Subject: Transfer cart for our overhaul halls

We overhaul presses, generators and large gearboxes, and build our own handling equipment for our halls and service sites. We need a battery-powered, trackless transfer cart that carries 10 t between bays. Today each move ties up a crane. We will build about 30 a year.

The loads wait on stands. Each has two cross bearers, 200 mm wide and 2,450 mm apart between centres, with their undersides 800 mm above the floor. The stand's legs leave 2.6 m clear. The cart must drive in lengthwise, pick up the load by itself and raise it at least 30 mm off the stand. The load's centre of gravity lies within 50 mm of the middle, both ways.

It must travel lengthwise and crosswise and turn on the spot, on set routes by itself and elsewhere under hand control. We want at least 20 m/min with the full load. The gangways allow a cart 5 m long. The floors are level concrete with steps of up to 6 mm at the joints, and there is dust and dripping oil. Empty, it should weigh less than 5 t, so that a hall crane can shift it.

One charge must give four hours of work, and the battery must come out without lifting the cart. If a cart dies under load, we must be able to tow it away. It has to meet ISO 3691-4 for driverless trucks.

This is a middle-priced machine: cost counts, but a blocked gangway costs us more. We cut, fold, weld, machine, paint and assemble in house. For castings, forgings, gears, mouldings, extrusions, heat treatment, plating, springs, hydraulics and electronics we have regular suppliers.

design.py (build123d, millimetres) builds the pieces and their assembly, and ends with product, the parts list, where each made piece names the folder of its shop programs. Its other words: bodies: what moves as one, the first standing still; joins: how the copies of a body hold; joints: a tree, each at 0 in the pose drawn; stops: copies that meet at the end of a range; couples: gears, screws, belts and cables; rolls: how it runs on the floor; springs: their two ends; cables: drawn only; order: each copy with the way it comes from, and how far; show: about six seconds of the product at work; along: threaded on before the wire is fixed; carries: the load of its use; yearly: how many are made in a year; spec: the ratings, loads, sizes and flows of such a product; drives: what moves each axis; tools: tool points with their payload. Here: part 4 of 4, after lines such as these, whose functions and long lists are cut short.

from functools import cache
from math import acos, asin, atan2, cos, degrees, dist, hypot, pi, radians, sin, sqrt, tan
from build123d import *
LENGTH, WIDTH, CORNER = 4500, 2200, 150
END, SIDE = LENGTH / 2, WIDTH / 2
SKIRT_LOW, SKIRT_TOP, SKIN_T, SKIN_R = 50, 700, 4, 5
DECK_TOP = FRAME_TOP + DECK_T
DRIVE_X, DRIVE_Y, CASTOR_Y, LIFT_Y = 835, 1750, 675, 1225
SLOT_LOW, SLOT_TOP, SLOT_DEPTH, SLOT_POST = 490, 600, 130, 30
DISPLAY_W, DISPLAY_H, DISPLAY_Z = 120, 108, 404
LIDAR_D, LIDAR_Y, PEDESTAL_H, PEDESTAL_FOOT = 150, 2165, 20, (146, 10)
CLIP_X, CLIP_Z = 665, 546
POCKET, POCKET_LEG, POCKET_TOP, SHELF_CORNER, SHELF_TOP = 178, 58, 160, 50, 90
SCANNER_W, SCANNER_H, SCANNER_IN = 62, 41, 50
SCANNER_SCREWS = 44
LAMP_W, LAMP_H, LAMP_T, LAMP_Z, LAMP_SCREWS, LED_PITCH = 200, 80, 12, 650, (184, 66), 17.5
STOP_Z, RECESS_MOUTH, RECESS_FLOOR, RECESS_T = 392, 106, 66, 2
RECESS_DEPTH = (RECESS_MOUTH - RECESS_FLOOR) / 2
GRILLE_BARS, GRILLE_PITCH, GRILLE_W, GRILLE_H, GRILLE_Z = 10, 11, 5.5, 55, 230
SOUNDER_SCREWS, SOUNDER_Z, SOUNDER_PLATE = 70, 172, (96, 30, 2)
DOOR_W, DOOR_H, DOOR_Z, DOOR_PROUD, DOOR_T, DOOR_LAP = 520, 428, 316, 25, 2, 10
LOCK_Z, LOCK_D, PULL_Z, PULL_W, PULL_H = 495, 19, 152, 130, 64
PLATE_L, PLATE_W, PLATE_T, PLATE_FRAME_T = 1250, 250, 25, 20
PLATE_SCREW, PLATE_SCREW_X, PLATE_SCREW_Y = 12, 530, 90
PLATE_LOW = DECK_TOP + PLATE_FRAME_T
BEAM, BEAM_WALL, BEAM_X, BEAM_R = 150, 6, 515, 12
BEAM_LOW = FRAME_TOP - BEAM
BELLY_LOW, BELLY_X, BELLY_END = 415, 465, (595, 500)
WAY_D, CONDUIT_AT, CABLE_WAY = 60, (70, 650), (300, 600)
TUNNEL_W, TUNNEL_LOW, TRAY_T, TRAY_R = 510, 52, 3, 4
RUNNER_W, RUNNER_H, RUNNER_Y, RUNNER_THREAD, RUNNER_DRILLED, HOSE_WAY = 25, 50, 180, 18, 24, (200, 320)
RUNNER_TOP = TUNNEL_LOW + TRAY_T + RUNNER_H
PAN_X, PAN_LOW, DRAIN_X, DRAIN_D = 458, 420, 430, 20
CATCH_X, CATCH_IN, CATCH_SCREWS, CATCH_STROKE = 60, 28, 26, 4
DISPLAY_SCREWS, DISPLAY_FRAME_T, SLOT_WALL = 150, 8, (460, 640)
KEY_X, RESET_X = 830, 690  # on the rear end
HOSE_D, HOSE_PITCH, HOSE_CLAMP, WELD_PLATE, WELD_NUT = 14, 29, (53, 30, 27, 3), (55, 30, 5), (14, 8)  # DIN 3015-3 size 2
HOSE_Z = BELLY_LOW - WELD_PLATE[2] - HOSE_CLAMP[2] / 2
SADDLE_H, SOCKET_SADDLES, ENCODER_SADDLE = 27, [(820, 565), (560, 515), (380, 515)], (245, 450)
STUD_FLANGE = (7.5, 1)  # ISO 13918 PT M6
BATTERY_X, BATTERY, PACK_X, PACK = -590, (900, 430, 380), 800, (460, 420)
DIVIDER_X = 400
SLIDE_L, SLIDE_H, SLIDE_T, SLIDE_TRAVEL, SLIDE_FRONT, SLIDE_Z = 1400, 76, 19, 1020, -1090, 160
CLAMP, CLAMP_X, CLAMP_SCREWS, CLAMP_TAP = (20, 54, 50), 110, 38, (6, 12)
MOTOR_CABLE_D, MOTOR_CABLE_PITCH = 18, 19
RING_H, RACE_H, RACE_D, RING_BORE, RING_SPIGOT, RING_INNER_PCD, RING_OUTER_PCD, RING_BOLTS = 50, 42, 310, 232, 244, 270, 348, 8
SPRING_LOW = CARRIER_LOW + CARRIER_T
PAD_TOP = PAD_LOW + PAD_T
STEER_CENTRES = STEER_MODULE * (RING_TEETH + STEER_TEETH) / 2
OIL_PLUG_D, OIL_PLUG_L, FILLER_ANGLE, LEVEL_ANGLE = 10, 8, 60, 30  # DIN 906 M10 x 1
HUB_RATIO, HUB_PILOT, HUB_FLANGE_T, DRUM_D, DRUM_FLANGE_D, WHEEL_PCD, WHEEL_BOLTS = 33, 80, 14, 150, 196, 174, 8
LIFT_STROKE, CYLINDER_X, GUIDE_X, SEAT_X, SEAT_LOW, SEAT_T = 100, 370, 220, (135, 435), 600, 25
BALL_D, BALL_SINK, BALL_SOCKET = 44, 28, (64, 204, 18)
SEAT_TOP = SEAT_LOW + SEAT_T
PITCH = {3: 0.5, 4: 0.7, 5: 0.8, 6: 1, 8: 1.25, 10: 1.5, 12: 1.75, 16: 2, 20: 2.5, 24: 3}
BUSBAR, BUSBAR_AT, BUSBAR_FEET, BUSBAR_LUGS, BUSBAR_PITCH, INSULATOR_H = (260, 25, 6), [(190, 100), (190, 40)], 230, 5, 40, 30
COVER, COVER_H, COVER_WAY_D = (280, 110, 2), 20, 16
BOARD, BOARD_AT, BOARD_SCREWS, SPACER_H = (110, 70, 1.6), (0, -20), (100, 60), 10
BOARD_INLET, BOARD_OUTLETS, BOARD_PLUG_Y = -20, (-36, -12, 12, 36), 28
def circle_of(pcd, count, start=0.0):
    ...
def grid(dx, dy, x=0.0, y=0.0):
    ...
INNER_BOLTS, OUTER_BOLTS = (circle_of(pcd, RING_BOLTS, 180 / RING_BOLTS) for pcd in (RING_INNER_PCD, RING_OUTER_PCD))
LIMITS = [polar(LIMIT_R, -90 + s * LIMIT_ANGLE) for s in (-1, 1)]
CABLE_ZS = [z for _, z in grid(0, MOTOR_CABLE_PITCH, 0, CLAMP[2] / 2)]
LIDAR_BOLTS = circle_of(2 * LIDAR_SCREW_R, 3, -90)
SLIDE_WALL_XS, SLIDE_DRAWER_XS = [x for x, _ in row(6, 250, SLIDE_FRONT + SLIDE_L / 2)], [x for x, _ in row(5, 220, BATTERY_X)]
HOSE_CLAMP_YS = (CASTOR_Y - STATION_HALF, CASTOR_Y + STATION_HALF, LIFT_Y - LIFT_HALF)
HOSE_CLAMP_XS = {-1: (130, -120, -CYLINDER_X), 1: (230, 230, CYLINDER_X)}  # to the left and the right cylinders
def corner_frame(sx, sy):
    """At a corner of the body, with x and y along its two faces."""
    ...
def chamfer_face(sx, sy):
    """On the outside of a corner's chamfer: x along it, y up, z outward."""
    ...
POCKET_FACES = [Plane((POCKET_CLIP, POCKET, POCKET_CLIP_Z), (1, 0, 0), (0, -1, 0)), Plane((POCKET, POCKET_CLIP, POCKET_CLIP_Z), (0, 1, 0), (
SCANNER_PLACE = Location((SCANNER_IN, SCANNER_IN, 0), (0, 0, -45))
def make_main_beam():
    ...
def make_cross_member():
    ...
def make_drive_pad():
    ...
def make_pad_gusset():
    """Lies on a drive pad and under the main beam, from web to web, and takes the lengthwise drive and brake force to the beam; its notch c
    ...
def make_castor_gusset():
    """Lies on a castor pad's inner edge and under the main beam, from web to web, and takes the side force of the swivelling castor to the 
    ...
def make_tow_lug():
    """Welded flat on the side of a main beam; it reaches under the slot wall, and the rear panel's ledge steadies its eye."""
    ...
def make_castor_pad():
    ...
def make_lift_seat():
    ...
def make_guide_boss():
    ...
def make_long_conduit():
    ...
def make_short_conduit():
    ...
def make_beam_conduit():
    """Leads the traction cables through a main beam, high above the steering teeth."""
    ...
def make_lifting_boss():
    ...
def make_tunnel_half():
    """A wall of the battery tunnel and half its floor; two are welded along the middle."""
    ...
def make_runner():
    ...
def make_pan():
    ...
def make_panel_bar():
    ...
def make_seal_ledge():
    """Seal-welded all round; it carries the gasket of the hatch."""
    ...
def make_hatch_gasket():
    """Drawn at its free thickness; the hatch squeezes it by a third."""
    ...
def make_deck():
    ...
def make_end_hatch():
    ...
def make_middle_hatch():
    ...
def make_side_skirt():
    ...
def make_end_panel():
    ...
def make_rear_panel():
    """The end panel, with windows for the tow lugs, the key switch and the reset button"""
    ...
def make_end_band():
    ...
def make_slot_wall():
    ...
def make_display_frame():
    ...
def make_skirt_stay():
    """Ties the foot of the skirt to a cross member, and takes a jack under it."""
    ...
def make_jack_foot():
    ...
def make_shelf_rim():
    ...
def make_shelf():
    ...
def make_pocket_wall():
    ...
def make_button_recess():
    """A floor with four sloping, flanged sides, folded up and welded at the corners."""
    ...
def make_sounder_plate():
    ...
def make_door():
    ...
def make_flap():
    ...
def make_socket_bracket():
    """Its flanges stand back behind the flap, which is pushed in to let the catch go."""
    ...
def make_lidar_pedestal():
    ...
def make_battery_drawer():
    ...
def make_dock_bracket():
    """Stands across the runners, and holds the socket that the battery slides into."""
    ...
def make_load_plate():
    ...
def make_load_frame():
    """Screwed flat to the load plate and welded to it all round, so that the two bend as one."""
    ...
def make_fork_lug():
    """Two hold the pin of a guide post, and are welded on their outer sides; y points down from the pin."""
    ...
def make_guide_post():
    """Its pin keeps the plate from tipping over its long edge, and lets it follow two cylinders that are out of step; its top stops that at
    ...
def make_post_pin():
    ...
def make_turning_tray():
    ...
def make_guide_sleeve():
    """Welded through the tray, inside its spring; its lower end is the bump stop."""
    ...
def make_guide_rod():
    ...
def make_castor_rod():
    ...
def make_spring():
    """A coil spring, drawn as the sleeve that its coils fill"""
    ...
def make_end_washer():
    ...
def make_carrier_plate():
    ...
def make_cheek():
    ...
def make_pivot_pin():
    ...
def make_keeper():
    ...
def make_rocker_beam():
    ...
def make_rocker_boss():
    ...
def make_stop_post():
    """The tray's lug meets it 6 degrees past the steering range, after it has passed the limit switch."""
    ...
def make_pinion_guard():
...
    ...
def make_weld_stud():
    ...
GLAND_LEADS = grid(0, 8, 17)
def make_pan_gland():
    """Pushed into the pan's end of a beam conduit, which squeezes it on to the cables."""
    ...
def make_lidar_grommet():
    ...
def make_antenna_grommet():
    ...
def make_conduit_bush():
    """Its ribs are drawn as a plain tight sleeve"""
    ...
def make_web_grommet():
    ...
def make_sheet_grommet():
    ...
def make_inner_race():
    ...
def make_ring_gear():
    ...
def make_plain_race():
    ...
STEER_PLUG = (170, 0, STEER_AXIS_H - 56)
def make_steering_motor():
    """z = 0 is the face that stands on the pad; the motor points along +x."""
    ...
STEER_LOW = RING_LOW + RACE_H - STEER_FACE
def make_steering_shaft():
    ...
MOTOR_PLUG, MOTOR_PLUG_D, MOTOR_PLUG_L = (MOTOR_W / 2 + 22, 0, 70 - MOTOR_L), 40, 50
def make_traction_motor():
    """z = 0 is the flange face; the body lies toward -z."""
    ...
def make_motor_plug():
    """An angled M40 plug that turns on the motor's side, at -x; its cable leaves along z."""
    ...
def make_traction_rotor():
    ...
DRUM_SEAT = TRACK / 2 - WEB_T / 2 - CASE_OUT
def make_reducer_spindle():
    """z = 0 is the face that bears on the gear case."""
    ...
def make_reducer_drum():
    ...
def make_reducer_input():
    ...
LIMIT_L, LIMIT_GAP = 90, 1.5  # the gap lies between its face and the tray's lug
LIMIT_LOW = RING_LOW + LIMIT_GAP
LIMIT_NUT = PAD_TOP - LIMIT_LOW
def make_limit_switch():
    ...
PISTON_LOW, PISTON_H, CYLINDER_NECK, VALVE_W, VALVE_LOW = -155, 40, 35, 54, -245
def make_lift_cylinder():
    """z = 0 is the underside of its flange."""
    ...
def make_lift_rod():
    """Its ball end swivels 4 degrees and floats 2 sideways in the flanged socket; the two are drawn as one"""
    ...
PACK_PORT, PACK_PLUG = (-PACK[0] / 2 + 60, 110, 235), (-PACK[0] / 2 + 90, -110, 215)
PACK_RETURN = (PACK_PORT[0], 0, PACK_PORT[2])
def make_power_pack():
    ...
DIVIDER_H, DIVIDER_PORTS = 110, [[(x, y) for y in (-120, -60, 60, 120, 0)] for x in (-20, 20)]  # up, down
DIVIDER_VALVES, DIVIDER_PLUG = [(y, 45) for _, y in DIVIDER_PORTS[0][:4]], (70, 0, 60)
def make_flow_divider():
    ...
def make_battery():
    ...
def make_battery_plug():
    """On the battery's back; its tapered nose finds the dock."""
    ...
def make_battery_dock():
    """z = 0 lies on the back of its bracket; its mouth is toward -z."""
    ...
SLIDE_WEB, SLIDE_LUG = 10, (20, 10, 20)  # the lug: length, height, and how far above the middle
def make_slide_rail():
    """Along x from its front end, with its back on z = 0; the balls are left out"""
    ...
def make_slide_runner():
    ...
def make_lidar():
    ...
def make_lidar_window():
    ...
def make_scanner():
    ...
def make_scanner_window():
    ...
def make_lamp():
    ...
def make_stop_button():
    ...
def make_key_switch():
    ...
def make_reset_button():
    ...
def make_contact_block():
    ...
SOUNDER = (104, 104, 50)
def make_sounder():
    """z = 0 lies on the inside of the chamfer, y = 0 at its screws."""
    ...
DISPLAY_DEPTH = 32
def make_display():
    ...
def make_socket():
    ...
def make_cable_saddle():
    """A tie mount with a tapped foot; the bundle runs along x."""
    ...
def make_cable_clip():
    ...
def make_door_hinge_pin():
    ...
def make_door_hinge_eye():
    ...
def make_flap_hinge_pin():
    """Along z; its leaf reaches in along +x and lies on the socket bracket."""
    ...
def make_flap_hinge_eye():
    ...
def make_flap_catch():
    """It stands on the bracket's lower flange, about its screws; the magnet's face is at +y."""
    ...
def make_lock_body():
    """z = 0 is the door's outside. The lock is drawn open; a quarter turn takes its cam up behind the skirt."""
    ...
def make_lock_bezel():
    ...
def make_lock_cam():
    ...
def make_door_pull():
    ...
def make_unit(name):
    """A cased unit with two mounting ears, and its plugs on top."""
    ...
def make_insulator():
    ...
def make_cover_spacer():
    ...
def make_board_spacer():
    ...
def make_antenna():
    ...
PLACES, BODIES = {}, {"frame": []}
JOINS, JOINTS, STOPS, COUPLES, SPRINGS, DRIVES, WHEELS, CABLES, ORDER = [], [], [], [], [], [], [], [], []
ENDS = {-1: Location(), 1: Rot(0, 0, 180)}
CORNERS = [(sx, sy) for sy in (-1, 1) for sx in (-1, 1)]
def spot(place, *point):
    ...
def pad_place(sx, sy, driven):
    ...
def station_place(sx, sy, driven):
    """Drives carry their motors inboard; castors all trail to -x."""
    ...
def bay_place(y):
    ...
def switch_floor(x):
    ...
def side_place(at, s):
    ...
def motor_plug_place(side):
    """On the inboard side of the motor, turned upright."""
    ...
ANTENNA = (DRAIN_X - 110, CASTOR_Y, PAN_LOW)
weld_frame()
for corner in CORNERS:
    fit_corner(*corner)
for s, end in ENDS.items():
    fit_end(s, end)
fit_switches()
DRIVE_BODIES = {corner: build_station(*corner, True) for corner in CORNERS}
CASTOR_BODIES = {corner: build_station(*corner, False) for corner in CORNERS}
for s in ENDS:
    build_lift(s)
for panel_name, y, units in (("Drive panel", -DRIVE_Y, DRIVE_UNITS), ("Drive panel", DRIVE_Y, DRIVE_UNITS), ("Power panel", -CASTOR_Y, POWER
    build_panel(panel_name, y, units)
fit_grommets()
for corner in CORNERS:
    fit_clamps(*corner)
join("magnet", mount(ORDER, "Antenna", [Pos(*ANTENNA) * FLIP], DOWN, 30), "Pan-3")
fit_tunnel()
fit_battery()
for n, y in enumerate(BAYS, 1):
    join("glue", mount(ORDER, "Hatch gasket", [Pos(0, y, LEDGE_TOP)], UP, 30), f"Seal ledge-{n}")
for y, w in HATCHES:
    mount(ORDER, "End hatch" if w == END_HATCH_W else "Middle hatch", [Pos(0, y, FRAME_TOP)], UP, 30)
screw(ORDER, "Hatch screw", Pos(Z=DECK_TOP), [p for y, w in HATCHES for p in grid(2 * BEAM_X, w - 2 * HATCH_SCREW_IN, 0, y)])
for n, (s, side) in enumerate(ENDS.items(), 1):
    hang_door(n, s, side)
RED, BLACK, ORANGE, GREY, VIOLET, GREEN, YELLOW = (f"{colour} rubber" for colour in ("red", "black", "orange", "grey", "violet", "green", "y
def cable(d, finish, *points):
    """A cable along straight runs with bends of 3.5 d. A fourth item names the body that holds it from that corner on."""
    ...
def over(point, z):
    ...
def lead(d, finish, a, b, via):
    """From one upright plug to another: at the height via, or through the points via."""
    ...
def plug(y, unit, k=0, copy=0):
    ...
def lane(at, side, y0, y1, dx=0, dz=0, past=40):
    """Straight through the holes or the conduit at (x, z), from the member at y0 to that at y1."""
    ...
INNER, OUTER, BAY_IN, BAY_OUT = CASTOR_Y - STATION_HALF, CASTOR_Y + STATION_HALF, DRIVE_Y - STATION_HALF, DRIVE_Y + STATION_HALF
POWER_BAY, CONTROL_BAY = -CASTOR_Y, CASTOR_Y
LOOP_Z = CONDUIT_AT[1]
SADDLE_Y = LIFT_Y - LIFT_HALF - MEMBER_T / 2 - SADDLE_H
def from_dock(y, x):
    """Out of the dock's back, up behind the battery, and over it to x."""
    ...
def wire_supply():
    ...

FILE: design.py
def wire_control():
    strip = lambda k: plug(CONTROL_BAY, "Terminal strip", k)
    across = lambda dx, dz, y=-INNER: lane(CONDUIT_AT, 1, INNER, y, dx, dz)
    channel = lambda k: plug(CONTROL_BAY, "Circuit protector", k)
    lead(9, RED, channel(7), plug(POWER_BAY, "Converter", 4), across(14, -10))
    for k, target, high in ((0, plug(CONTROL_BAY, "PLC"), 550), (1, plug(CONTROL_BAY, "Safety controller"), 558), (2, strip(4), 540),
                            (5, plug(CONTROL_BAY, "Brake supply", 1), 548), (6, plug(CONTROL_BAY, "Brake supply"), 538)):
        lead(7, RED, channel(k), target, high)
    lead(5, YELLOW, plug(CONTROL_BAY, "Safety controller", 1), plug(POWER_BAY, "Charge contactor", 1), across(2, -16))
    lead(5, YELLOW, plug(CONTROL_BAY, "Safety controller", 1), plug(POWER_BAY, "Precharge unit", 2), across(-18, -6))
    for copy in (0, 1):
        lead(5, YELLOW, plug(CONTROL_BAY, "Safety controller", copy), plug(POWER_BAY, "Contactor", 1, copy), across(-14 + 8 * copy, -14))
    for unit, k in (("PLC", 0), ("Safety controller", 3), ("Navigation computer", 7), ("Ethernet switch", 11), ("Radio receiver", 10)):
        lead(6, GREY, plug(CONTROL_BAY, unit), strip(k), 560)
    for unit, k in (("PLC", 2), ("Navigation computer", 2)):
        lead(6, GREEN, plug(CONTROL_BAY, unit, k), plug(CONTROL_BAY, "Ethernet switch"), 575)
    radio, drain = plug(CONTROL_BAY, "Radio receiver", 1), (DRAIN_X + 2, CASTOR_Y, PAN_LOW - 12)
    cable(3, BLACK, radio, over(radio, 530), over(drain, 530), drain, (ANTENNA[0] + 32, *drain[1:]))
    plc, outputs = plug(CONTROL_BAY, "PLC", 1), plug(CONTROL_BAY, "PLC", 2)
    cable(6, VIOLET, *from_dock(30, -CABLE_WAY[0]), (-CABLE_WAY[0], INNER + 40, CABLE_WAY[1]), over(plc, CABLE_WAY[1]), plc)
    valve = spot(Pos(PACK_X, 0, RUNNER_TOP), PACK_PORT[0] + 15, 40, PACK_PORT[2] - 50)
    cable(6, GREY, valve, over(valve, 500), (CABLE_WAY[0], valve[1], 500), (CABLE_WAY[0], valve[1], CABLE_WAY[1]), (CABLE_WAY[0], INNER + 40, CABLE_WAY[1]), over(outputs, CABLE_WAY[1]), outputs)
    solenoids, x, z = spot(Pos(DIVIDER_X, 0, RUNNER_TOP), *DIVIDER_PLUG), CABLE_WAY[0] + 12, CABLE_WAY[1] - 10
    cable(8, GREY, solenoids, over(solenoids, 300), (solenoids[0], 200, 300), (solenoids[0], 200, 500), (x, 200, 500), (x, 200, z), (x, INNER + 40, z), over(outputs, z), outputs)
    for sx, sy in CORNERS:
        x, y, z, high, target = sx * (CABLE_WAY[0] + 4 * sy), sy * LIFT_Y, SEAT_TOP + VALVE_LOW + 55, CABLE_WAY[1] + 17, strip(7 + sx * (5 + (sy > 0)))
        last = (x, INNER + 40, high) if sy < 0 else (x, OUTER - 15, high)
        under, riser = BELLY_LOW - 15, (sx * ENCODER_SADDLE[0], sy * SADDLE_Y)
        cable(5, GREY, (sx * (CYLINDER_X - VALVE_W / 2), y, z), (x, y, z), (x, y - sy * 70, under), over(riser, under), over(riser, high), (x, sy * (OUTER + 60), high), last, over(target, high), target)


def to_corner(sx, sy, i, j):
    """Out of an end's pan, under the main beam short of the tow lug, and through the saddle on the slot wall; i and j place a lead in its bundle."""
    x, drop, wall, low = sx * (CABLE_WAY[0] - 10 + i), sy * (BAY_OUT + 45 - i), sy * (END - SLOT_DEPTH - SKIN_T - SADDLE_H - i), BEAM_LOW - 22 + j
    return [(x, sy * (BAY_OUT - 20), CABLE_WAY[1] + j), (x, drop, CABLE_WAY[1] + j), (x + sx * 60, drop, low), (sx * (BEAM_X - 30), drop, low),
            (sx * (CLIP_X - 65), wall, low), (sx * (CLIP_X - 25), wall, CLIP_Z + j), (sx * (CLIP_X + 40), wall, CLIP_Z + j)]


def wire_end(sy):
    bay, end, start = sy * DRIVE_Y, ENDS[sy], INNER if sy < 0 else OUTER
    strip, drive = (lambda k: plug(bay, "Terminal strip", k)), (lambda copy, k: plug(bay, "Servo drive", k, copy))
    trunk = lambda dx, dz, y=BAY_IN: lane(CONDUIT_AT, 1, start, sy * y, dx, dz, 30)
    board = lambda x, y: spot(bay_place(bay), BOARD_AT[0] + x, BOARD_AT[1] + y, SPACER_H + BOARD[2] + 10)
    lead(11, GREY, plug(CONTROL_BAY, "Terminal strip", 5 + (sy > 0)), strip(7), trunk(0, 2))
    lead(7, VIOLET, plug(CONTROL_BAY, "PLC", 1), drive(0, 1), trunk(-14, 4))
    lead(7, RED, plug(CONTROL_BAY, "Circuit protector", 3 + (sy > 0)), strip(8), trunk(-8, 15))
    lead(7, RED, plug(CONTROL_BAY, "Brake supply", 2 + (sy > 0)), drive(5, 1), trunk(17, 1))
    lead(8, GREY, strip(6), board(BOARD_INLET, BOARD_PLUG_Y), 520)
    for k in range(6):
        lead(13, BLACK, plug(bay, "Distribution block", 0 if k < 3 else 2), drive(k, 2), 538 + 14 * abs(k - 2.5))
        lead(6, VIOLET, drive(k, 1), drive(k + 1, 1) if k < 5 else strip(7 + 2 * sy), 525)
    for k in range(5):
        lead(7, RED, drive(k + 1, 1), drive(k, 1), 535)
    feeds = [(7, GREEN, plug(CONTROL_BAY, "Ethernet switch", 1), trunk(12, 12, BAY_OUT + 70)), (5, GREY, strip(7 - 2 * sy), lane(CONDUIT_AT, 1, sy * BAY_OUT, sy * (BAY_OUT + 85), -8, -8, 15))]
    for (d, colour, a, run), x in zip(feeds, (4, -4)):
        hole = (x, sy * LIDAR_Y, SLOT_LOW + PEDESTAL_H)
        cable(d, colour, a, over(a, run[0][2]), *run, over(run[1], 430), over(hole, 430), hole)
    back, run = spot(end, 0, SKIN_T + DISPLAY_FRAME_T + DISPLAY_DEPTH - END, DISPLAY_Z), lane(CONDUIT_AT, -1, sy * BAY_OUT, sy * (BAY_OUT + 90), past=15)
    cable(6, GREY, strip(7 + 3 * sy), over(strip(7 + 3 * sy), run[0][2]), *run, over(run[1], DISPLAY_Z), (0, back[1] - sy * 70, DISPLAY_Z), back)
    for sx in (-1, 1):
        hand, (_, carrier, rocker) = -sx * sy, DRIVE_BODIES[sx, sy]
        outermost = lambda k: k if hand < 0 else 5 - k
        at, pad = station_place(sx, sy, True), pad_place(sx, sy, True)
        for k, (s, clamp_z) in enumerate(zip((1, -1), CABLE_ZS)):
            a, off, outlet = drive(outermost(2 - k), 0), (k - 0.5) * MOTOR_CABLE_PITCH, spot(motor_plug_place(side_place(at, s)), 0, 0, MOTOR_PLUG_L)
            low, high = SPRING_LOW + clamp_z, LOOP_Z - off
            cable(MOTOR_CABLE_D, ORANGE, a, over(a, high), (sx * (BEAM_X - BEAM), bay, high), (sx * (BEAM_X + BEAM), bay, high), spot(at, off, 0, high),
                  (*spot(at, off, 0, low), carrier), spot(at, CLAMP_X + 35, 0, low), (*over(outlet, low), rocker), outlet)
        for k, ((x, y), (dy, dz)) in enumerate(zip(LIMITS, GLAND_LEADS)):
            a, top, z = strip(7 + hand * (6 + k)), spot(pad, x, y, LIMIT_LOW + LIMIT_L), LOOP_Z + dz
            inner, outer = (sx * (BEAM_X + k * (BEAM / 2 + 40)) for k in (-1, 1))
            run = [(inner, bay + sy * dy, z), (outer, bay + sy * dy, z), (outer, top[1], 600 + dz)]
            cable(4, BLACK, a, over(a, 545), over(run[0], 545), *run, over(top, 600 + dz), top)
        a, outlet = drive(outermost(0), 0), spot(Pos(*spot(pad, 0, -STEER_CENTRES, PAD_TOP)) * ENDS[sx], *STEER_PLUG)
        x, z = sx * (CABLE_WAY[0] + 12), CABLE_WAY[1]
        cable(14, ORANGE, a, over(a, z), (x, sy * (BAY_OUT - 30), z), (x, outlet[1], z), (x, outlet[1], z - 100), over(outlet, z - 100), outlet)
        face, corner = Location(chamfer_face(sx, sy)), corner_frame(sx, sy)
        clip = spot(corner * Location(POCKET_FACES[sx != sy]), 14, 0, 5)
        behind = lambda z, depth: [spot(face, 0, z, -125), spot(face, 0, z, -depth)]
        tails = [behind(LAMP_Z, 0), behind(STOP_Z, SKIN_T + RECESS_DEPTH + RECESS_T + 50), behind(GRILLE_Z, SKIN_T + SOUNDER[2]),
                 [spot(face, 0, POCKET_TOP + 130, -140), over(clip, POCKET_TOP + 50), over(clip, 74), spot(corner, 102, 102, 74), spot(corner * SCANNER_PLACE, 0, SCANNER_W / 2, 74)]]
        sources = [board(hand * BOARD_OUTLETS[3], -BOARD_PLUG_Y), strip(7 + hand * 4), board(hand * BOARD_OUTLETS[2], -BOARD_PLUG_Y), strip(7 + hand * 5)]
        for a, tail, (i, j), colour in zip(sources, tails, grid(8, 8), (BLACK, YELLOW, BLACK, GREY)):
            cable(5, colour, a, over(a, CABLE_WAY[1] + j), *to_corner(sx, sy, i, j), over(tail[0], CLIP_Z + j), *tail)


def wire_switches():
    relay, strip, (x, z) = plug(POWER_BAY, "Supply relay", 2), plug(DRIVE_Y, "Terminal strip", 4), CONDUIT_AT
    starts = [[relay, over(relay, z + 15), (-x, -INNER - 50, z + 15), (-x, BAY_IN + 40, z + 15), (-x - 130, BAY_IN + 40, z + 25), (-x - 130, BAY_OUT - 80, z + 25)], [strip, over(strip, CABLE_WAY[1] - 10)]]
    for start, at, j in zip(starts, (KEY_X, RESET_X), (10, -10)):
        back, run = spot(switch_floor(at), 0, 0, -RECESS_T - 50), to_corner(-1, 1, 0, j)
        turn = (-max(at, CLIP_X + 60), run[-1][1], CLIP_Z + j)
        cable(5, YELLOW, *start, *run[:-1], turn, (back[0], turn[1], STOP_Z + 60), (back[0], turn[1], STOP_Z), back)


def lay_hoses():
    for s, row_of_ports, source, high in zip((-1, 1), DIVIDER_PORTS, (PACK_PORT, PACK_RETURN), (420, 395)):
        ports = [(DIVIDER_X + x, y, RUNNER_TOP + DIVIDER_H) for x, y in row_of_ports]
        lead(16, BLACK, spot(Pos(PACK_X, 0, RUNNER_TOP), *source), ports[4], high)
        for port, (sx, sy) in zip(ports, ((1, -1), (-1, -1), (-1, 1), (1, 1))):
            x, z = HOSE_WAY[0] + sx * 10, HOSE_WAY[1] + s * 9
            clamped = [(at + s * HOSE_PITCH / 2, sy * (y + past), HOSE_Z) for at, y in zip(HOSE_CLAMP_XS[sx], HOSE_CLAMP_YS) for past in (-45, 45)]
            inlet = (clamped[-1][0], sy * (LIFT_Y - VALVE_W / 2), HOSE_Z)
            cable(HOSE_D, BLACK, port, over(port, z), (x, port[1], z), (x, sy * (TUNNEL_W / 2 + 40), z), *clamped[:-1], inlet)


wire_supply()
wire_control()
for s in ENDS:
    wire_end(s)
wire_switches()
lay_hoses()


def copies(name, piece):
    return [place * piece for place in PLACES[name]]


if __name__ == "__main__":
    assembly = Compound(children=[
        *copies("Main beam", make_main_beam()),  # Main beam
        *copies("Cross member", make_cross_member()),  # Cross member
        *copies("Long conduit", make_long_conduit()),  # Long conduit
        *copies("Short conduit", make_short_conduit()),  # Short conduit
        *copies("Beam conduit", make_beam_conduit()),  # Beam conduit
        *copies("Drive pad", make_drive_pad()),  # Drive pad
        *copies("Pad gusset", make_pad_gusset()),  # Pad gusset
        *copies("Castor pad", make_castor_pad()),  # Castor pad
        *copies("Castor gusset", make_castor_gusset()),  # Castor gusset
        *copies("Lift seat", make_lift_seat()),  # Lift seat
        *copies("Guide boss", make_guide_boss()),  # Guide boss
        *copies("Lifting boss", make_lifting_boss()),  # Lifting boss
        *copies("Tow lug", make_tow_lug()),  # Tow lug
        *copies("Pan", make_pan()),  # Pan
        *copies("Panel bar", make_panel_bar()),  # Panel bar
        *copies("Seal ledge", make_seal_ledge()),  # Seal ledge
        *copies("Tunnel half", make_tunnel_half()),  # Tunnel half
        *copies("Runner", make_runner()),  # Runner
        *copies("Battery drawer", make_battery_drawer()),  # Battery drawer
        *copies("Dock bracket", make_dock_bracket()),  # Dock bracket
        *copies("Deck", make_deck()),  # Deck
        *copies("End hatch", make_end_hatch()),  # End hatch
        *copies("Middle hatch", make_middle_hatch()),  # Middle hatch
        *copies("Side skirt", make_side_skirt()),  # Side skirt
        *copies("End panel", make_end_panel()),  # End panel
        *copies("Rear panel", make_rear_panel()),  # Rear panel
        *copies("End band", make_end_band()),  # End band
        *copies("Slot wall", make_slot_wall()),  # Slot wall
        *copies("Skirt stay", make_skirt_stay()),  # Skirt stay
        *copies("Jack foot", make_jack_foot()),  # Jack foot
        *copies("Display frame", make_display_frame()),  # Display frame
        *copies("Shelf", make_shelf()),  # Shelf
        *copies("Shelf rim", make_shelf_rim()),  # Shelf rim
        *copies("Pocket wall", make_pocket_wall()),  # Pocket wall
        *copies("Button recess", make_button_recess()),  # Button recess
        *copies("Socket bracket", make_socket_bracket()),  # Socket bracket
        *copies("Sounder plate", make_sounder_plate()),  # Sounder plate
        *copies("Door", make_door()),  # Door
        *copies("Flap", make_flap()),  # Flap
        *copies("Lidar pedestal", make_lidar_pedestal()),  # Lidar pedestal
        *copies("Load plate", make_load_plate()),  # Load plate
        *copies("Load frame", make_load_frame()),  # Load frame
        *copies("Guide post", make_guide_post()),  # Guide post
        *copies("Fork lug", make_fork_lug()),  # Fork lug
        *copies("Post pin", make_post_pin()),  # Post pin
        *copies("Turning tray", make_turning_tray()),  # Turning tray
        *copies("Guide sleeve", make_guide_sleeve()),  # Guide sleeve
        *copies("Guide rod", make_guide_rod()),  # Guide rod
        *copies("Castor rod", make_castor_rod()),  # Castor rod
        *copies("Spring", make_spring()),  # Spring
        *copies("Castor spring", make_spring()),  # Castor spring
        *copies("End washer", make_end_washer()),  # End washer
        *copies("Carrier plate", make_carrier_plate()),  # Carrier plate
        *copies("Cheek", make_cheek()),  # Cheek
        *copies("Pivot pin", make_pivot_pin()),  # Pivot pin
        *copies("Keeper", make_keeper()),  # Keeper
        *copies("Rocker beam", make_rocker_beam()),  # Rocker beam
        *copies("Rocker boss", make_rocker_boss()),  # Rocker boss
        *copies("Stop post", make_stop_post()),  # Stop post
        *copies("Pinion guard", make_pinion_guard()),  # Pinion guard
        *copies("Steering pinion", make_steering_pinion()),  # Steering pinion
        *copies("Motor plate", make_motor_plate()),  # Motor plate
        *copies("Gear case", make_gear_case()),  # Gear case
        *copies("Motor pinion", make_motor_pinion()),  # Motor pinion
        *copies("Idler", make_idler()),  # Idler
        *copies("Wheel gear", make_wheel_gear()),  # Wheel gear
        *copies("Idler pin", make_idler_pin()),  # Idler pin
        *copies("Drive core", make_drive_core()),  # Drive core
        *copies("Castor core", make_castor_core()),  # Castor core
        *copies("Tyre", make_tyre()),  # Tyre
        *copies("Axle plate", make_axle_plate()),  # Axle plate
        *copies("Stub axle", make_stub_axle()),  # Stub axle
        *copies("Bearing spacer", make_bearing_spacer()),  # Bearing spacer
        *copies("Axle washer", make_axle_washer()),  # Axle washer
        *copies("Drive panel", make_drive_panel()),  # Drive panel
        *copies("Power panel", make_power_panel()),  # Power panel
        *copies("Control panel", make_control_panel()),  # Control panel
        *copies("Busbar", make_busbar()),  # Busbar
        *copies("Busbar cover", make_busbar_cover()),  # Busbar cover
        *copies("Lamp board", make_lamp_board()),  # Lamp board
        *copies("Steering ring gear", make_ring_gear()),  # Steering ring gear
        *copies("Steering ring inner race", make_inner_race()),  # Steering ring inner race
        *copies("Castor ring outer race", make_plain_race()),  # Castor ring outer race
        *copies("Castor ring inner race", make_inner_race()),  # Castor ring inner race
        *copies("Steering gearmotor", make_steering_motor()),  # Steering gearmotor
        *copies("Steering gearmotor shaft", make_steering_shaft()),  # Steering gearmotor shaft
        *copies("Traction motor", make_traction_motor()),  # Traction motor
        *copies("Traction motor rotor", make_traction_rotor()),  # Traction motor rotor
        *copies("Traction motor plug", make_motor_plug()),  # Traction motor plug
        *copies("Hub reducer spindle", make_reducer_spindle()),  # Hub reducer spindle
        *copies("Hub reducer drum", make_reducer_drum()),  # Hub reducer drum
        *copies("Hub reducer input", make_reducer_input()),  # Hub reducer input
        *copies("Idler bearing inner", make_idler_inner_ring()),  # Idler bearing inner
        *copies("Idler bearing outer", make_idler_outer_ring()),  # Idler bearing outer
        *copies("Wheel bearing inner", make_wheel_inner_ring()),  # Wheel bearing inner

        *copies("Wheel bearing outer", make_wheel_outer_ring()),  # Wheel bearing outer
        *copies("Guide bush", make_guide_bush()),  # Guide bush
        *copies("Pivot bush", make_pivot_bush()),  # Pivot bush
        *copies("Post bush", make_post_bush()),  # Post bush
        *copies("Rod wiper", make_rod_wiper()),  # Rod wiper
        *copies("Post wiper", make_post_wiper()),  # Post wiper
        *copies("Breather plug", make_breather_plug()),  # Breather plug
        *copies("Drain plug", make_drain_plug()),  # Drain plug
        *copies("Level plug", make_level_plug()),  # Level plug
        *copies("Motor O-ring", make_motor_seal()),  # Motor O-ring
        *copies("Shim", make_shim()),  # Shim
        *copies("Dowel", make_dowel()),  # Dowel
        *copies("Limit switch", make_limit_switch()),  # Limit switch
        *copies("Lift cylinder", make_lift_cylinder()),  # Lift cylinder
        *copies("Lift cylinder rod", make_lift_rod()),  # Lift cylinder rod
        *copies("Power pack", make_power_pack()),  # Power pack
        *copies("Flow divider", make_flow_divider()),  # Flow divider
        *copies("Battery", make_battery()),  # Battery
        *copies("Battery plug", make_battery_plug()),  # Battery plug
        *copies("Battery dock", make_battery_dock()),  # Battery dock
        *copies("Slide rail", make_slide_rail()),  # Slide rail
        *copies("Slide runner", make_slide_runner()),  # Slide runner
        *copies("Slide shim", make_slide_shim()),  # Slide shim
        *copies("Lidar", make_lidar()),  # Lidar
        *copies("Lidar window", make_lidar_window()),  # Lidar window
        *copies("Scanner", make_scanner()),  # Scanner
        *copies("Scanner window", make_scanner_window()),  # Scanner window
        *copies("Lamp", make_lamp()),  # Lamp
        *copies("Stop button", make_stop_button()),  # Stop button
        *copies("Stop button contacts", make_contact_block()),  # Stop button contacts
        *copies("Key switch", make_key_switch()),  # Key switch
        *copies("Key switch contacts", make_contact_block()),  # Key switch contacts
        *copies("Reset button", make_reset_button()),  # Reset button
        *copies("Reset button contacts", make_contact_block()),  # Reset button contacts
        *copies("Sounder", make_sounder()),  # Sounder
        *copies("Display", make_display()),  # Display
        *copies("Charging socket", make_socket()),  # Charging socket
        *copies("Pendant socket", make_socket()),  # Pendant socket
        *copies("Cable saddle", make_cable_saddle()),  # Cable saddle
        *copies("Weld stud", make_weld_stud()),  # Weld stud
        *copies("Hose clamp", make_hose_clamp()),  # Hose clamp
        *copies("Weld plate", make_weld_plate()),  # Weld plate
        *copies("Cable clip", make_cable_clip()),  # Cable clip
        *copies("Lidar grommet", make_lidar_grommet()),  # Lidar grommet
        *copies("Antenna grommet", make_antenna_grommet()),  # Antenna grommet
        *copies("Conduit bush", make_conduit_bush()),  # Conduit bush
        *copies("Web grommet", make_web_grommet()),  # Web grommet
        *copies("Sheet grommet", make_sheet_grommet()),  # Sheet grommet
        *copies("Pan gland", make_pan_gland()),  # Pan gland
        *copies("Motor cable clamp", make_motor_cable_clamp()),  # Motor cable clamp
        *copies("Hatch gasket", make_hatch_gasket()),  # Hatch gasket
        *copies("Door hinge pin", make_door_hinge_pin()),  # Door hinge pin
        *copies("Door hinge eye", make_door_hinge_eye()),  # Door hinge eye
        *copies("Flap hinge pin", make_flap_hinge_pin()),  # Flap hinge pin
        *copies("Flap hinge eye", make_flap_hinge_eye()),  # Flap hinge eye
        *copies("Flap catch", make_flap_catch()),  # Flap catch
        *copies("Lock body", make_lock_body()),  # Lock body
        *copies("Lock cam", make_lock_cam()),  # Lock cam
        *copies("Lock bezel", make_lock_bezel()),  # Lock bezel
        *copies("Door pull", make_door_pull()),  # Door pull
        *copies("Insulator", make_insulator()),  # Insulator
        *copies("Cover spacer", make_cover_spacer()),  # Cover spacer
        *copies("Board spacer", make_board_spacer()),  # Board spacer
        *copies("Antenna", make_antenna()),  # Antenna
        *copies("Servo drive", make_unit("Servo drive")),  # Servo drive
        *copies("Distribution block", make_unit("Distribution block")),  # Distribution block
        *copies("Terminal strip", make_unit("Terminal strip")),  # Terminal strip
        *copies("Main fuse", make_unit("Main fuse")),  # Main fuse
        *copies("Fuse block", make_unit("Fuse block")),  # Fuse block
        *copies("Contactor", make_unit("Contactor")),  # Contactor
        *copies("Precharge unit", make_unit("Precharge unit")),  # Precharge unit
        *copies("Charge contactor", make_unit("Charge contactor")),  # Charge contactor
        *copies("Circuit protector", make_unit("Circuit protector")),  # Circuit protector
        *copies("Supply relay", make_unit("Supply relay")),  # Supply relay
        *copies("Brake supply", make_unit("Brake supply")),  # Brake supply
        *copies("Converter", make_unit("Converter")),  # Converter
        *copies("PLC", make_unit("PLC")),  # PLC
        *copies("Safety controller", make_unit("Safety controller")),  # Safety controller
        *copies("Navigation computer", make_unit("Navigation computer")),  # Navigation computer
        *copies("Ethernet switch", make_unit("Ethernet switch")),  # Ethernet switch
        *copies("Radio receiver", make_unit("Radio receiver")),  # Radio receiver
        *copies("Ring screw", make_screw("Ring screw")),  # Ring screw
        *copies("Rod screw", make_screw("Rod screw")),  # Rod screw
        *copies("Washer screw", make_screw("Washer screw")),  # Washer screw
        *copies("Keeper screw", make_screw("Keeper screw")),  # Keeper screw
        *copies("Motor screw", make_screw("Motor screw")),  # Motor screw
        *copies("Case screw", make_screw("Case screw")),  # Case screw
        *copies("Nose screw", make_screw("Nose screw")),  # Nose screw
        *copies("Wheel screw", make_screw("Wheel screw")),  # Wheel screw
        *copies("Guard screw", make_screw("Guard screw")),  # Guard screw
        *copies("Cylinder screw", make_screw("Cylinder screw")),  # Cylinder screw
        *copies("Foot screw", make_screw("Foot screw")),  # Foot screw
        *copies("Panel screw", make_screw("Panel screw")),  # Panel screw
        *copies("Unit screw", make_screw("Unit screw")),  # Unit screw
        *copies("Board screw", make_screw("Board screw")),  # Board screw
        *copies("Lidar screw", make_screw("Lidar screw")),  # Lidar screw
        *copies("Plate screw", make_screw("Plate screw")),  # Plate screw
        *copies("Hatch screw", make_screw("Hatch screw")),  # Hatch screw
        *copies("Lamp screw", make_screw("Lamp screw")),  # Lamp screw
        *copies("Small screw", make_screw("Small screw")),  # Small screw
        *copies("Sounder screw", make_screw("Sounder screw")),  # Sounder screw
        *copies("Clip screw", make_screw("Clip screw")),  # Clip screw
        *copies("Axle screw", make_screw("Axle screw")),  # Axle screw
        *copies("Slide screw", make_screw("Slide screw")),  # Slide screw
        *copies("Battery screw", make_screw("Battery screw")),  # Battery screw
        *copies("Clamp screw", make_screw("Clamp screw")),  # Clamp screw
        *copies("Ball socket screw", make_screw("Ball socket screw")),  # Ball socket screw
        *copies("Gearmotor screw", make_screw("Gearmotor screw")),  # Gearmotor screw
        *copies("Hose clamp screw", make_screw("Hose clamp screw")),  # Hose clamp screw
    ])


def made(folder, material, finish):
    return {"folder": folder, "material": material, "finish": finish}


def bought(name, finish, grams, material, threads=None):
    return {"bought": name, "finish": finish, "grams": grams, "material": material, **({"threads": threads} if threads else {})}


def taps(d, points, z0, z1, pitch=None):
    return [{"male": False, "d": d, "pitch": pitch or PITCH[d], "from": [x, y, z0], "to": [x, y, z1]} for x, y in points]


def stud(d, pitch, z0, z1):
    return [{"male": True, "d": d, "pitch": pitch, "from": [0, 0, z0], "to": [0, 0, z1]}]


BODY, PALE, CHASSIS = "#434f50 paint", "#e6e3d6 paint", "#1c1e1e paint"
S235, S355, GEAR_STEEL, SHAFTING = "mild steel S235", "structural steel S355", "case-hardening steel 16MnCr5", "hardened shaft steel"
STEERING_RING = "sealed four-point slewing ring bearing 232 x 392 x 50, 155 teeth, module 2.5, teeth induction-hardened to 55 HRC"
CASTOR_RING = "sealed four-point slewing ring bearing 232 x 380 x 50"
STEERING_MOTOR = "servo gearmotor 48 V 750 W, 160 N m at 43 rpm, with absolute encoder and 70:1 right-angle planetary gearbox"
TRACTION_MOTOR = "servo motor 48 V 1500 W 3000 rpm 4.8 N m, 110 frame, with shaft seal, encoder and spring-applied brake 8 N m"
HUB_REDUCER = "planetary wheel hub reducer 33:1, 1200 N m, with taper roller bearings and lip seal"
CYLINDER = "double-acting hydraulic cylinder 63/45 x 100, 160 bar, with ball end in a flanged socket, load-holding valve and linear position encoder"
BATTERY_PACK = "lithium iron phosphate battery 48 V 300 Ah with protection, thermistors, isolator, handle and blind-mate plug"
SLIDE = "heavy-duty ball slide 76 x 19 x 1400, travel 1020, 250 kg a pair, locks in and out"
FLAP_HINGE = "weld-on torque hinge 6 x 24, friction 0.4 N m"
LIDAR, SCANNER = "navigation lidar 24 V 10 W, Ethernet", "safety laser scanner 24 V 4 W, 270 degrees"
LOCK = "cam lock 19 mm with key and detent"
PAYLOAD_KG = 10000
LIFTS = ("front lift", "rear lift")
STEERED = {bodies[0]: sx * sy * 90 for (sx, sy), bodies in DRIVE_BODIES.items()} | {bodies[0]: 90 for bodies in CASTOR_BODIES.values()}

product = {
    "name": "Heavy-duty trackless transfer cart, omnidirectional AGV robot, 10 t",
    "yearly": 30,
    "pieces": {
        "Main beam": made("main_beam", S355, BODY),
        "Cross member": made("cross_member", S355, BODY),
        "Long conduit": made("long_conduit", S235, BODY),
        "Short conduit": made("short_conduit", S235, BODY),
        "Beam conduit": made("beam_conduit", S235, BODY),
        "Drive pad": made("drive_pad", S355, BODY),
        "Pad gusset": made("pad_gusset", S355, BODY),
        "Castor pad": made("castor_pad", S355, BODY),
        "Castor gusset": made("castor_gusset", S355, BODY),
        "Lift seat": made("lift_seat", S355, BODY),
        "Guide boss": made("guide_boss", S355, BODY),
        "Lifting boss": made("lifting_boss", S355, BODY),
        "Tow lug": made("tow_lug", S355, BODY),
        "Pan": made("pan", S235, BODY),
        "Panel bar": made("panel_bar", S235, BODY),
        "Seal ledge": made("seal_ledge", S235, BODY),
        "Tunnel half": made("tunnel_half", S235, BODY),
        "Runner": made("runner", S235, BODY),
        "Battery drawer": made("battery_drawer", S235, CHASSIS),
        "Dock bracket": made("dock_bracket", S235, CHASSIS),
        "Deck": made("deck", S355, PALE),
        "End hatch": made("end_hatch", S355, PALE),
        "Middle hatch": made("middle_hatch", S355, PALE),
        "Side skirt": made("side_skirt", S235, BODY),
        "End panel": made("end_panel", S235, BODY),
        "Rear panel": made("rear_panel", S235, BODY),
        "End band": made("end_band", S235, BODY),
        "Slot wall": made("slot_wall", S235, BODY),
        "Skirt stay": made("skirt_stay", S235, BODY),
        "Jack foot": made("jack_foot", S235, BODY),
        "Display frame": made("display_frame", S235, BODY),
        "Shelf": made("shelf", S235, BODY),
        "Shelf rim": made("shelf_rim", S235, BODY),
        "Pocket wall": made("pocket_wall", S235, BODY),
        "Button recess": made("button_recess", S235, BODY),
        "Socket bracket": made("socket_bracket", S235, BODY),
        "Sounder plate": made("sounder_plate", S235, BODY),
        "Door": made("door", S235, BODY),
        "Flap": made("flap", S235, BODY),
        "Lidar pedestal": made("lidar_pedestal", "aluminium 6061-T6", "#e4dec8 paint"),
        "Load plate": made("load_plate", S355, BODY),
        "Load frame": made("load_frame", S355, CHASSIS),
        "Guide post": made("guide_post", SHAFTING, "chrome"),
        "Fork lug": made("fork_lug", S355, CHASSIS),
        "Post pin": made("post_pin", SHAFTING, "steel"),
        "Turning tray": made("turning_tray", S355, CHASSIS),
        "Guide sleeve": made("guide_sleeve", S355, CHASSIS),
        "Guide rod": made("guide_rod", SHAFTING, "chrome"),
        "Castor rod": made("castor_rod", SHAFTING, "chrome"),
        "Spring": made("spring", "spring steel", "blackened steel"),
        "Castor spring": made("castor_spring", "spring steel", "blackened steel"),
        "End washer": made("end_washer", "steel C45", "zinc steel"),
        "Carrier plate": made("carrier_plate", S355, CHASSIS),
        "Cheek": made("cheek", S355, CHASSIS),
        "Pivot pin": made("pivot_pin", SHAFTING, "steel"),
        "Keeper": made("keeper", S235, "zinc steel"),
        "Rocker beam": made("rocker_beam", S355, CHASSIS),
        "Rocker boss": made("rocker_boss", S355, CHASSIS),
        "Stop post": made("stop_post", S355, BODY),
        "Pinion guard": made("pinion_guard", S235, CHASSIS),
        "Steering pinion": made("steering_pinion", GEAR_STEEL, "steel"),
        "Motor plate": made("motor_plate", S355, CHASSIS),
        "Gear case": made("gear_case", "aluminium 6061-T6", CHASSIS),
        "Motor pinion": made("motor_pinion", GEAR_STEEL, "steel"),
        "Idler": made("idler", GEAR_STEEL, "steel"),
        "Wheel gear": made("wheel_gear", GEAR_STEEL, "steel"),
        "Idler pin": made("idler_pin", "steel C45", "steel"),
        "Drive core": made("drive_core", "ductile iron", CHASSIS),
        "Castor core": made("castor_core", "ductile iron", CHASSIS),
        "Tyre": made("tyre", "rubber", "#e2761b rubber"),  # the compound is polyurethane (ISO 1629 AU), 92 Shore A
        "Axle plate": made("axle_plate", S355, CHASSIS),
        "Stub axle": made("stub_axle", S355, CHASSIS),
        "Bearing spacer": made("bearing_spacer", S355, "steel"),
        "Axle washer": made("axle_washer", "steel C45", "zinc steel"),
        "Drive panel": made("drive_panel", S235, "zinc steel"),
        "Power panel": made("power_panel", S235, "zinc steel"),
        "Control panel": made("control_panel", S235, "zinc steel"),
        "Busbar": made("busbar", "copper", "copper"),
        "Busbar cover": made("busbar_cover", "PC V0", "clear"),
        "Lamp board": made("lamp_board", "FR4", "green"),
        "Steering ring gear": bought(STEERING_RING, "steel", 13000, "steel", taps(10, OUTER_BOLTS, 0, 24)),
        "Steering ring inner race": bought(STEERING_RING, "steel", 10500, "steel", taps(10, INNER_BOLTS, RING_H, RING_H - 22)),
        "Castor ring outer race": bought(CASTOR_RING, "steel", 12000, "steel", taps(10, OUTER_BOLTS, 0, 24)),
        "Castor ring inner race": bought(CASTOR_RING, "steel", 10500, "steel", taps(10, INNER_BOLTS, RING_H, RING_H - 22)),
        "Steering gearmotor": bought(STEERING_MOTOR, CHASSIS, 7500, "aluminium"),
        "Steering gearmotor shaft": bought(STEERING_MOTOR, "steel", 600, "steel", taps(12, [(0, 0)], STEER_LOW - PAD_TOP + 0.5, STEER_LOW - PAD_TOP + 24)),
        "Traction motor": bought(TRACTION_MOTOR, CHASSIS, 5600, "aluminium"),
        "Traction motor rotor": bought(TRACTION_MOTOR, "steel", 2200, "steel"),
        "Traction motor plug": bought(TRACTION_MOTOR, "chrome", 300, "zinc"),
        "Hub reducer spindle": bought(HUB_REDUCER, CHASSIS, 8500, "steel"),
        "Hub reducer drum": bought(HUB_REDUCER, CHASSIS, 6500, "steel", taps(10, circle_of(WHEEL_PCD, WHEEL_BOLTS), DRUM_SEAT, DRUM_SEAT - 15)),
        "Hub reducer input": bought(HUB_REDUCER, "steel", 700, "steel"),
        "Idler bearing inner": {"bought": "BEARING 6204"},
        "Idler bearing outer": {"bought": "BEARING 6204"},
        "Wheel bearing inner": bought("ball bearing 6210-2RS, 50 x 90 x 20", "steel", 160, "steel"),
        "Wheel bearing outer": bought("ball bearing 6210-2RS, 50 x 90 x 20", "steel", 300, "steel"),
        "Guide bush": bought("PTFE-lined plain bush 45 x 50 x 30, ISO 3547", "bronze", 85, "phosphor bronze"),
        "Pivot bush": bought("self-lubricating flanged bush 40 x 50 x 40, bronze with graphite plugs", "bronze", 270, "phosphor bronze"),
        "Post bush": bought("PTFE-lined plain bush 80 x 85 x 40, ISO 3547", "bronze", 200, "phosphor bronze"),
        "Rod wiper": bought("steel-cased rod wiper 45 x 55 x 7", "black rubber", 12, "rubber NBR"),
        "Post wiper": bought("steel-cased rod wiper 80 x 90 x 7", "black rubber", 22, "rubber NBR"),
        "Breather plug": bought("flush breather plug M10 x 1 with check valve, taper thread as DIN 906, with thread lock", "brass", 4, "brass", stud(OIL_PLUG_D, 1, -OIL_PLUG_L, 0)),
        "Drain plug": bought("magnetic drain plug DIN 906 M10 x 1", "zinc steel", 4, "steel", stud(OIL_PLUG_D, 1, -OIL_PLUG_L, 0)),
        "Level plug": bought("screw plug DIN 906 M10 x 1", "zinc steel", 4, "steel", stud(OIL_PLUG_D, 1, -OIL_PLUG_L, 0)),
        "Motor O-ring": {"bought": "ORING 92x3", "material": "rubber NBR"},
        "Shim": bought("shim ring DIN 988 20 x 28 x 2", "steel", 5, "steel"),
        "Dowel": {"bought": "ISO2338 8x24"},
        "Limit switch": bought("inductive limit switch M12 x 1, flush, range 4 mm, normally closed, 24 V", "chrome", 45, "brass", stud(12, 1, 0, LIMIT_NUT)),
        "Lift cylinder": bought(CYLINDER, CHASSIS, 7500, "steel"),
        "Lift cylinder rod": bought(CYLINDER, "chrome", 5500, "steel", taps(PLATE_SCREW, grid(0, 2 * PLATE_SCREW_Y), DECK_TOP - SEAT_TOP, DECK_TOP - SEAT_TOP - BALL_SOCKET[2])),
        "Power pack": bought("hydraulic power pack 48 V 1.5 kW, 6 l/min, 120 bar, with tank, filter, contactor, hand pump, relief and reversing valves", CHASSIS, 36000, "steel"),
        "Flow divider": bought("gear flow divider, four ways, each with a 130 bar relief and rephasing valve and a 24 V levelling solenoid, with return manifold", "steel", 11000, "aluminium"),
        "Battery": bought(BATTERY_PACK, CHASSIS, 170000, "steel"),
        "Battery plug": bought(BATTERY_PACK, "red plastic", 400, "PC"),
        "Battery dock": bought("floating blind-mate battery socket 350 A with CAN contacts", "red plastic", 600, "PC"),
        "Slide rail": bought(SLIDE, "zinc steel", 8000, "steel", taps(6, [(x - SLIDE_FRONT, 0) for x in SLIDE_WALL_XS], 0, SLIDE_WEB)),
        "Slide runner": bought(SLIDE, "zinc steel", 5500, "steel", taps(6, [(x - SLIDE_FRONT, 0) for x in SLIDE_DRAWER_XS], SLIDE_T, SLIDE_WEB + 0.1)),
        "Slide shim": bought("pack of slotted shims 35 x 30 for M6, leaves of 0.25 to 2", "steel", 22, "stainless steel 304"),
        "Lidar": bought(LIDAR, "black plastic", 600, "aluminium", taps(5, LIDAR_BOLTS, 0, 14)),
        "Lidar window": bought(LIDAR, "black plastic", 500, "PC"),
        "Scanner": bought(SCANNER, "#4a90c8 plastic", 170, "aluminium", taps(4, grid(SCANNER_SCREWS, 0), 0, 10)),
        "Scanner window": bought(SCANNER, "black plastic", 80, "PC"),
        "Lamp": bought("amber LED lamp 24 V 5 W, 200 x 80", "#f07c10 plastic", 180, "PC"),
        "Stop button": bought("emergency stop button 22 mm, latching, turn to release", "#e03c32 plastic", 40, "PA6", stud(22, 1.5, -20, 0)),
        "Stop button contacts": bought("contact block with fixing nut, two normally closed channels", "black plastic", 45, "PA6", taps(22, [(0, 0)], 0, -20, 1.5)),
        "Key switch": bought("key switch 22 mm, off and on, key withdrawn in both", "chrome", 70, "zinc", stud(22, 1.5, -20, 0)),
        "Key switch contacts": bought("contact block with fixing nut, normally open, 60 V DC 1 A", "black plastic", 40, "PA6", taps(22, [(0, 0)], 0, -20, 1.5)),
        "Reset button": bought("flush push button 22 mm, blue, spring return", "#2060c0 plastic", 25, "PA6", stud(22, 1.5, -20, 0)),
        "Reset button contacts": bought("contact block with fixing nut, normally open, 60 V DC 1 A", "black plastic", 40, "PA6", taps(22, [(0, 0)], 0, -20, 1.5)),
        "Sounder": bought("warning sounder 24 V 4 W", "#c9c2a4 plastic", 300, "ABS", taps(5, grid(SOUNDER_SCREWS, 0), 0, -14)),
        "Display": bought("battery and status display 24 V 2 W", "black plastic", 300, "PC"),
        "Charging socket": bought("charging socket 48 V 80 A with two pilot contacts", "black plastic", 300, "PA6"),
        "Pendant socket": bought("pendant control and rescue socket, 12 signal poles and two of 16 A", "black plastic", 250, "PA6"),
        "Cable saddle": bought("cable saddle for a 28 bundle, M6", "black plastic", 15, "PA6", taps(6, [(0, 0)], STUD_FLANGE[1] + 0.2, 10)),
        "Weld stud": bought("weld stud ISO 13918 PT M6 x 8", BODY, 2, S235, stud(6, 1, STUD_FLANGE[1], 8)),
        "Hose clamp": bought("twin hose clamp DIN 3015-3 for 14 hoses, with cover plate", "green plastic", 60, "PP"),
        "Weld plate": bought("weld plate DIN 3015-3 size 2, M8", BODY, 70, S235, taps(8, [(0, 0)], WELD_NUT[1], -WELD_PLATE[2])),
        "Cable clip": bought("P-clip 6", "black plastic", 1, "PA6"),
        "Lidar grommet": bought("grommet 30 x 4", "black rubber", 4, "rubber EPDM"),
        "Antenna grommet": bought("grommet 20 x 3", "black rubber", 2, "rubber EPDM"),
        "Conduit bush": bought("ribbed push-in end bush for 60 conduit", "black plastic", 4, "LDPE"),
        "Web grommet": bought("grommet 61 x 8", "black rubber", 15, "rubber EPDM"),
        "Sheet grommet": bought("grommet 60 x 3", "black rubber", 12, "rubber EPDM"),
        "Pan gland": bought("split push-in cable entry for 60 conduit, with strain relief, for two 18 and two 4 cables", "black rubber", 55, "rubber EPDM"),
        "Motor cable clamp": bought("twin cable clamp block for 18 cables", "black plastic", 45, "PA6"),
        "Hatch gasket": bought("self-adhesive closed-cell EPDM foam strip 12 x 6", "black rubber", 25, "foam"),
        "Door hinge pin": bought("weld-on lift-off hinge 12 x 60, pin half", BODY, 65, "mild steel S235"),
        "Door hinge eye": bought("weld-on lift-off hinge 12 x 60, eye half", BODY, 25, "mild steel S235"),
        "Flap hinge pin": bought(FLAP_HINGE, BODY, 10, "mild steel S235"),
        "Flap hinge eye": bought(FLAP_HINGE, BODY, 3, "mild steel S235"),
        "Flap catch": bought("push-to-open magnetic catch 15 N, stroke 3", "black plastic", 25, "PA6", taps(4, grid(CATCH_SCREWS, 0), 0, 8)),
        "Lock body": bought(LOCK, "chrome", 40, "zinc", stud(LOCK_D, 1, 4, -DOOR_T)),
        "Lock cam": bought(LOCK, "chrome", 45, "zinc"),
        "Lock bezel": bought("bezel nut M19 x 1", "chrome", 6, "zinc", taps(LOCK_D, [(0, 0)], 0, 4, 1)),
        "Door pull": bought("snap-in flush pull 130 x 64", "white plastic", 30, "PA6"),
        "Insulator": bought("busbar insulator M6 x 30", "red plastic", 30, "PA6-GF30", stud(6, 1, -6, 0) + taps(6, [(0, 0)], INSULATOR_H, INSULATOR_H - 12)),
        "Cover spacer": bought("insulating spacer M6 x 20", "red plastic", 10, "PA6-GF30", stud(6, 1, -2 * BUSBAR[2], 0) + taps(6, [(0, 0)], COVER_H, COVER_H - 12)),
        "Board spacer": bought("hexagon spacer M3 x 10", "brass", 2, "brass", stud(3, 0.5, -6, 0) + taps(3, [(0, 0)], SPACER_H, SPACER_H - 6)),
        "Antenna": bought("radio antenna 433 MHz on a magnet foot", "black plastic", 120, "ABS"),
        "Servo drive": bought("servo drive 48 V, 40 A, 80 A peak, CAN, safe torque off, brake output with release input", CHASSIS, 900, "aluminium"),
        "Distribution block": bought("two-pole distribution block 250 A with six fused ways", "grey plastic", 450, "PA6"),
        "Terminal strip": bought("terminal strip with a keyed supply plug of 10 A and 14 keyed plugs, each with a 2 A fuse in its 24 V way", "grey plastic", 600, "PA6"),
        "Main fuse": bought("fuse 250 A in its holder", "black plastic", 250, "PA6"),
        "Fuse block": bought("covered fuse block with three fuses, 100 A, 63 A and 20 A", "black plastic", 400, "PA6"),
        "Contactor": bought("DC contactor 400 A, coil 24 V", "black plastic", 600, "PA6"),
        "Precharge unit": bought("precharge relay with resistor 48 V, and a 10 A fuse for its supply stud", "grey plastic", 200, "PA6"),
        "Charge contactor": bought("DC contactor 100 A, coil 24 V", "black plastic", 350, "PA6"),
        "Circuit protector": bought("electronic circuit protector 24 V, seven channels of 6 A", "grey plastic", 400, "PA6"),
        "Supply relay": bought("relay module 48 V 20 A with two diode inlets, one switched by its coil and one with a 10 A fuse, and a 1 A fuse for the coil", "grey plastic", 200, "PA6"),
        "Brake supply": bought("diode coupler 24 V, two ways of 10 A, with a common standby inlet that has a 6.3 A fuse for each way", "grey plastic", 300, "PA6"),
        "Converter": bought("isolated DC converter 48 V to 24 V, 20 A", "aluminium", 1100, "aluminium"),
        "PLC": bought("PLC 24 V with CAN and Ethernet", "grey plastic", 500, "PC"),
        "Safety controller": bought("safety controller 24 V, PL d", "yellow plastic", 400, "PC"),
        "Navigation computer": bought("fanless navigation computer 24 V 30 W", "aluminium", 1400, "aluminium"),
        "Ethernet switch": bought("Ethernet switch 24 V, five ports", "blue plastic", 300, "PC"),
        "Radio receiver": bought("radio remote receiver 24 V", "orange plastic", 300, "PC"),
        **{name: {"bought": f"{standard} M{d}x{length}", **({"finish": "zinc steel"} if standard == "ISO7380" else {})} for name, (standard, d, length) in SCREWS.items()},
    },
    "bodies": BODIES,
    "joins": JOINS,  # welded pieces meet face to face; the beads aren't drawn
    "joints": JOINTS,
    "stops": STOPS,
    "couples": COUPLES,
    "springs": SPRINGS,
    "drives": DRIVES,
    "tools": [{"on": f"Load plate-{n}", "at": [0, s * LIFT_Y, PLATE_LOW + PLATE_T], "payload_kg": PAYLOAD_KG / 2} for n, s in enumerate(ENDS, 1)],
    "carries": [{"on": ["Load plate-1", "Load plate-2"], "newtons": round(9.81 * PAYLOAD_KG)}],
    "rolls": {"along": [1, 0, 0], "wheels": WHEELS},
    # 48 V rail: battery, through its dock, the 250 A fuse and two contactors in series (one precharged, by a 10 A fuse) to the busbars, on 50 mm2 silicone cable.
    #   Level travel at full load draws about 40 A; the PLC holds the sum of the drives to 240 A lasting and 600 A for three seconds.
    #   Each end: a 50 mm2 pair in the left conduit to the distribution block, and a fused 6 mm2 pair from there to each of its six servo drives (40 A, 80 A peak).
    #   Traction motors (38 A, 76 A peak): an 18 mm hybrid torsion cable each, for 360 degrees a metre, with 6 mm2 phases, encoder and brake.
    #   Steering motors (20 A, 40 A peak): a 14 mm hybrid cable each, with 2.5 mm2 phases and encoder.
    #   Fuse block: 63 A from the plus busbar to the power pack's own contactor (45 A); 100 A from the charge contactor (80 A) and 20 A to the supply relay,
    #   both between main fuse and contactors. Each of the three has its return on the minus busbar.
    #   The charging socket is dead until a plug bridges its pilot contacts: the safety controller then opens both main contactors, and closes the charge contactor.
    #   The supply relay feeds the converter by two diodes: from the battery while the key switch is on, and from the charging socket, ahead of its contactor,
    #   whenever the charger is. So a parked cart draws nothing, and the charger wakes the controls of one whose battery has cut out.
    #   Its coil returns by the converter's minus terminal. The safety controller closes the first contactor, then the precharge relay, then the second contactor.
    # 24 V rail: converter, 20 A, on a 4 mm2 pair to the circuit protector; 16 A are drawn while driving, 14 while lifting. Seven 6 A channels, each on a 1.5 mm2 pair:
    #   control strip (2.7 A); PLC outputs, for lift valves and levelling solenoids (3.7 A); safety controller and the coils of contactors and precharge relay (1 A);
    #   each end's strip (1.6 A); and, through the brake supply, each end's six drives (1.5 A of logic and four brakes, 4.3 A), whose pair is looped from one to the next.
    #   Every lead that leaves a strip has a 2 A fuse, and carries 1.3 A at most. The multicores between the strips, from a strip to the drives, and between the drives carry signals only.
    #   Stop buttons and scanners: two channels each, by the end's strip to the safety controller, which opens both contactors and each drive's
    #   safe torque off input; the brakes (0.7 A each, from their drive's brake output) then close by their springs.
    #   The scanners' fields overlap in a closed ring round the strip beside each face that the body shades. Once that is crossed, and after every switching on, the
    #   safety controller holds the cart until the reset button (by the rear strip) is pressed and the fields are empty again. Key and button stand at a rear
    #   corner, in its scanner's sight. Beside walls and stands the side fields are off: the cart then goes lengthwise only, or creeps on the remote's hold-to-run.
    #   Limit switches, cylinder encoders, pendant socket and displays: PLC, by the strips. Battery management and drives: CAN from the PLC.
    #   Lamps (0.2 A) and sounders (0.2 A): the lamp board of their end, switched by the PLC. Lidars (0.4 A): 24 V from their end's strip, data to the Ethernet switch.
    #   A dead cart is towed by its rear lugs, with a 24 V pack on the pendant socket: its 8.6 A go by the 16 A poles and a 2.5 mm2 pair to the brake supply's standby
    #   inlet, and its hold-to-run button signals the drives' brake release inputs.
    # Oil: up from the power pack through the flow divider to each piston; down through the divider's manifold to each rod side.
    #   The PLC bleeds the section whose encoder leads by 2 mm; at the end of the stroke each section's relief valve lets the others catch up.
    # Multicores and the servo drives' pairs are drawn as one cable each, and plugs as plain blocks
    "cables": CABLES,
    "order": ORDER,  # between these steps the weldments are machined (the frame before its skin goes on) and painted, and cables and hoses are laid
    "show": [
        {"move": {lift: LIFT_STROKE for lift in LIFTS}, "seconds": 1.2},
        {"move": {"roll": 700}, "seconds": 1.8},
        {"move": {lift: 0 for lift in LIFTS}, "seconds": 1},
        {"move": STEERED, "seconds": 1.8},
        {"move": {joint: 0 for joint in STEERED}, "seconds": 1.2},
        {"move": {"roll": 0}, "seconds": 1.2},
    ],
    "spec": {"grams": 4000000, "size": [WIDTH + 2 * DOOR_PROUD, LENGTH, PLATE_LOW + PLATE_T], "volts": 48, "watts": 3000, "run_hours": 4},
}
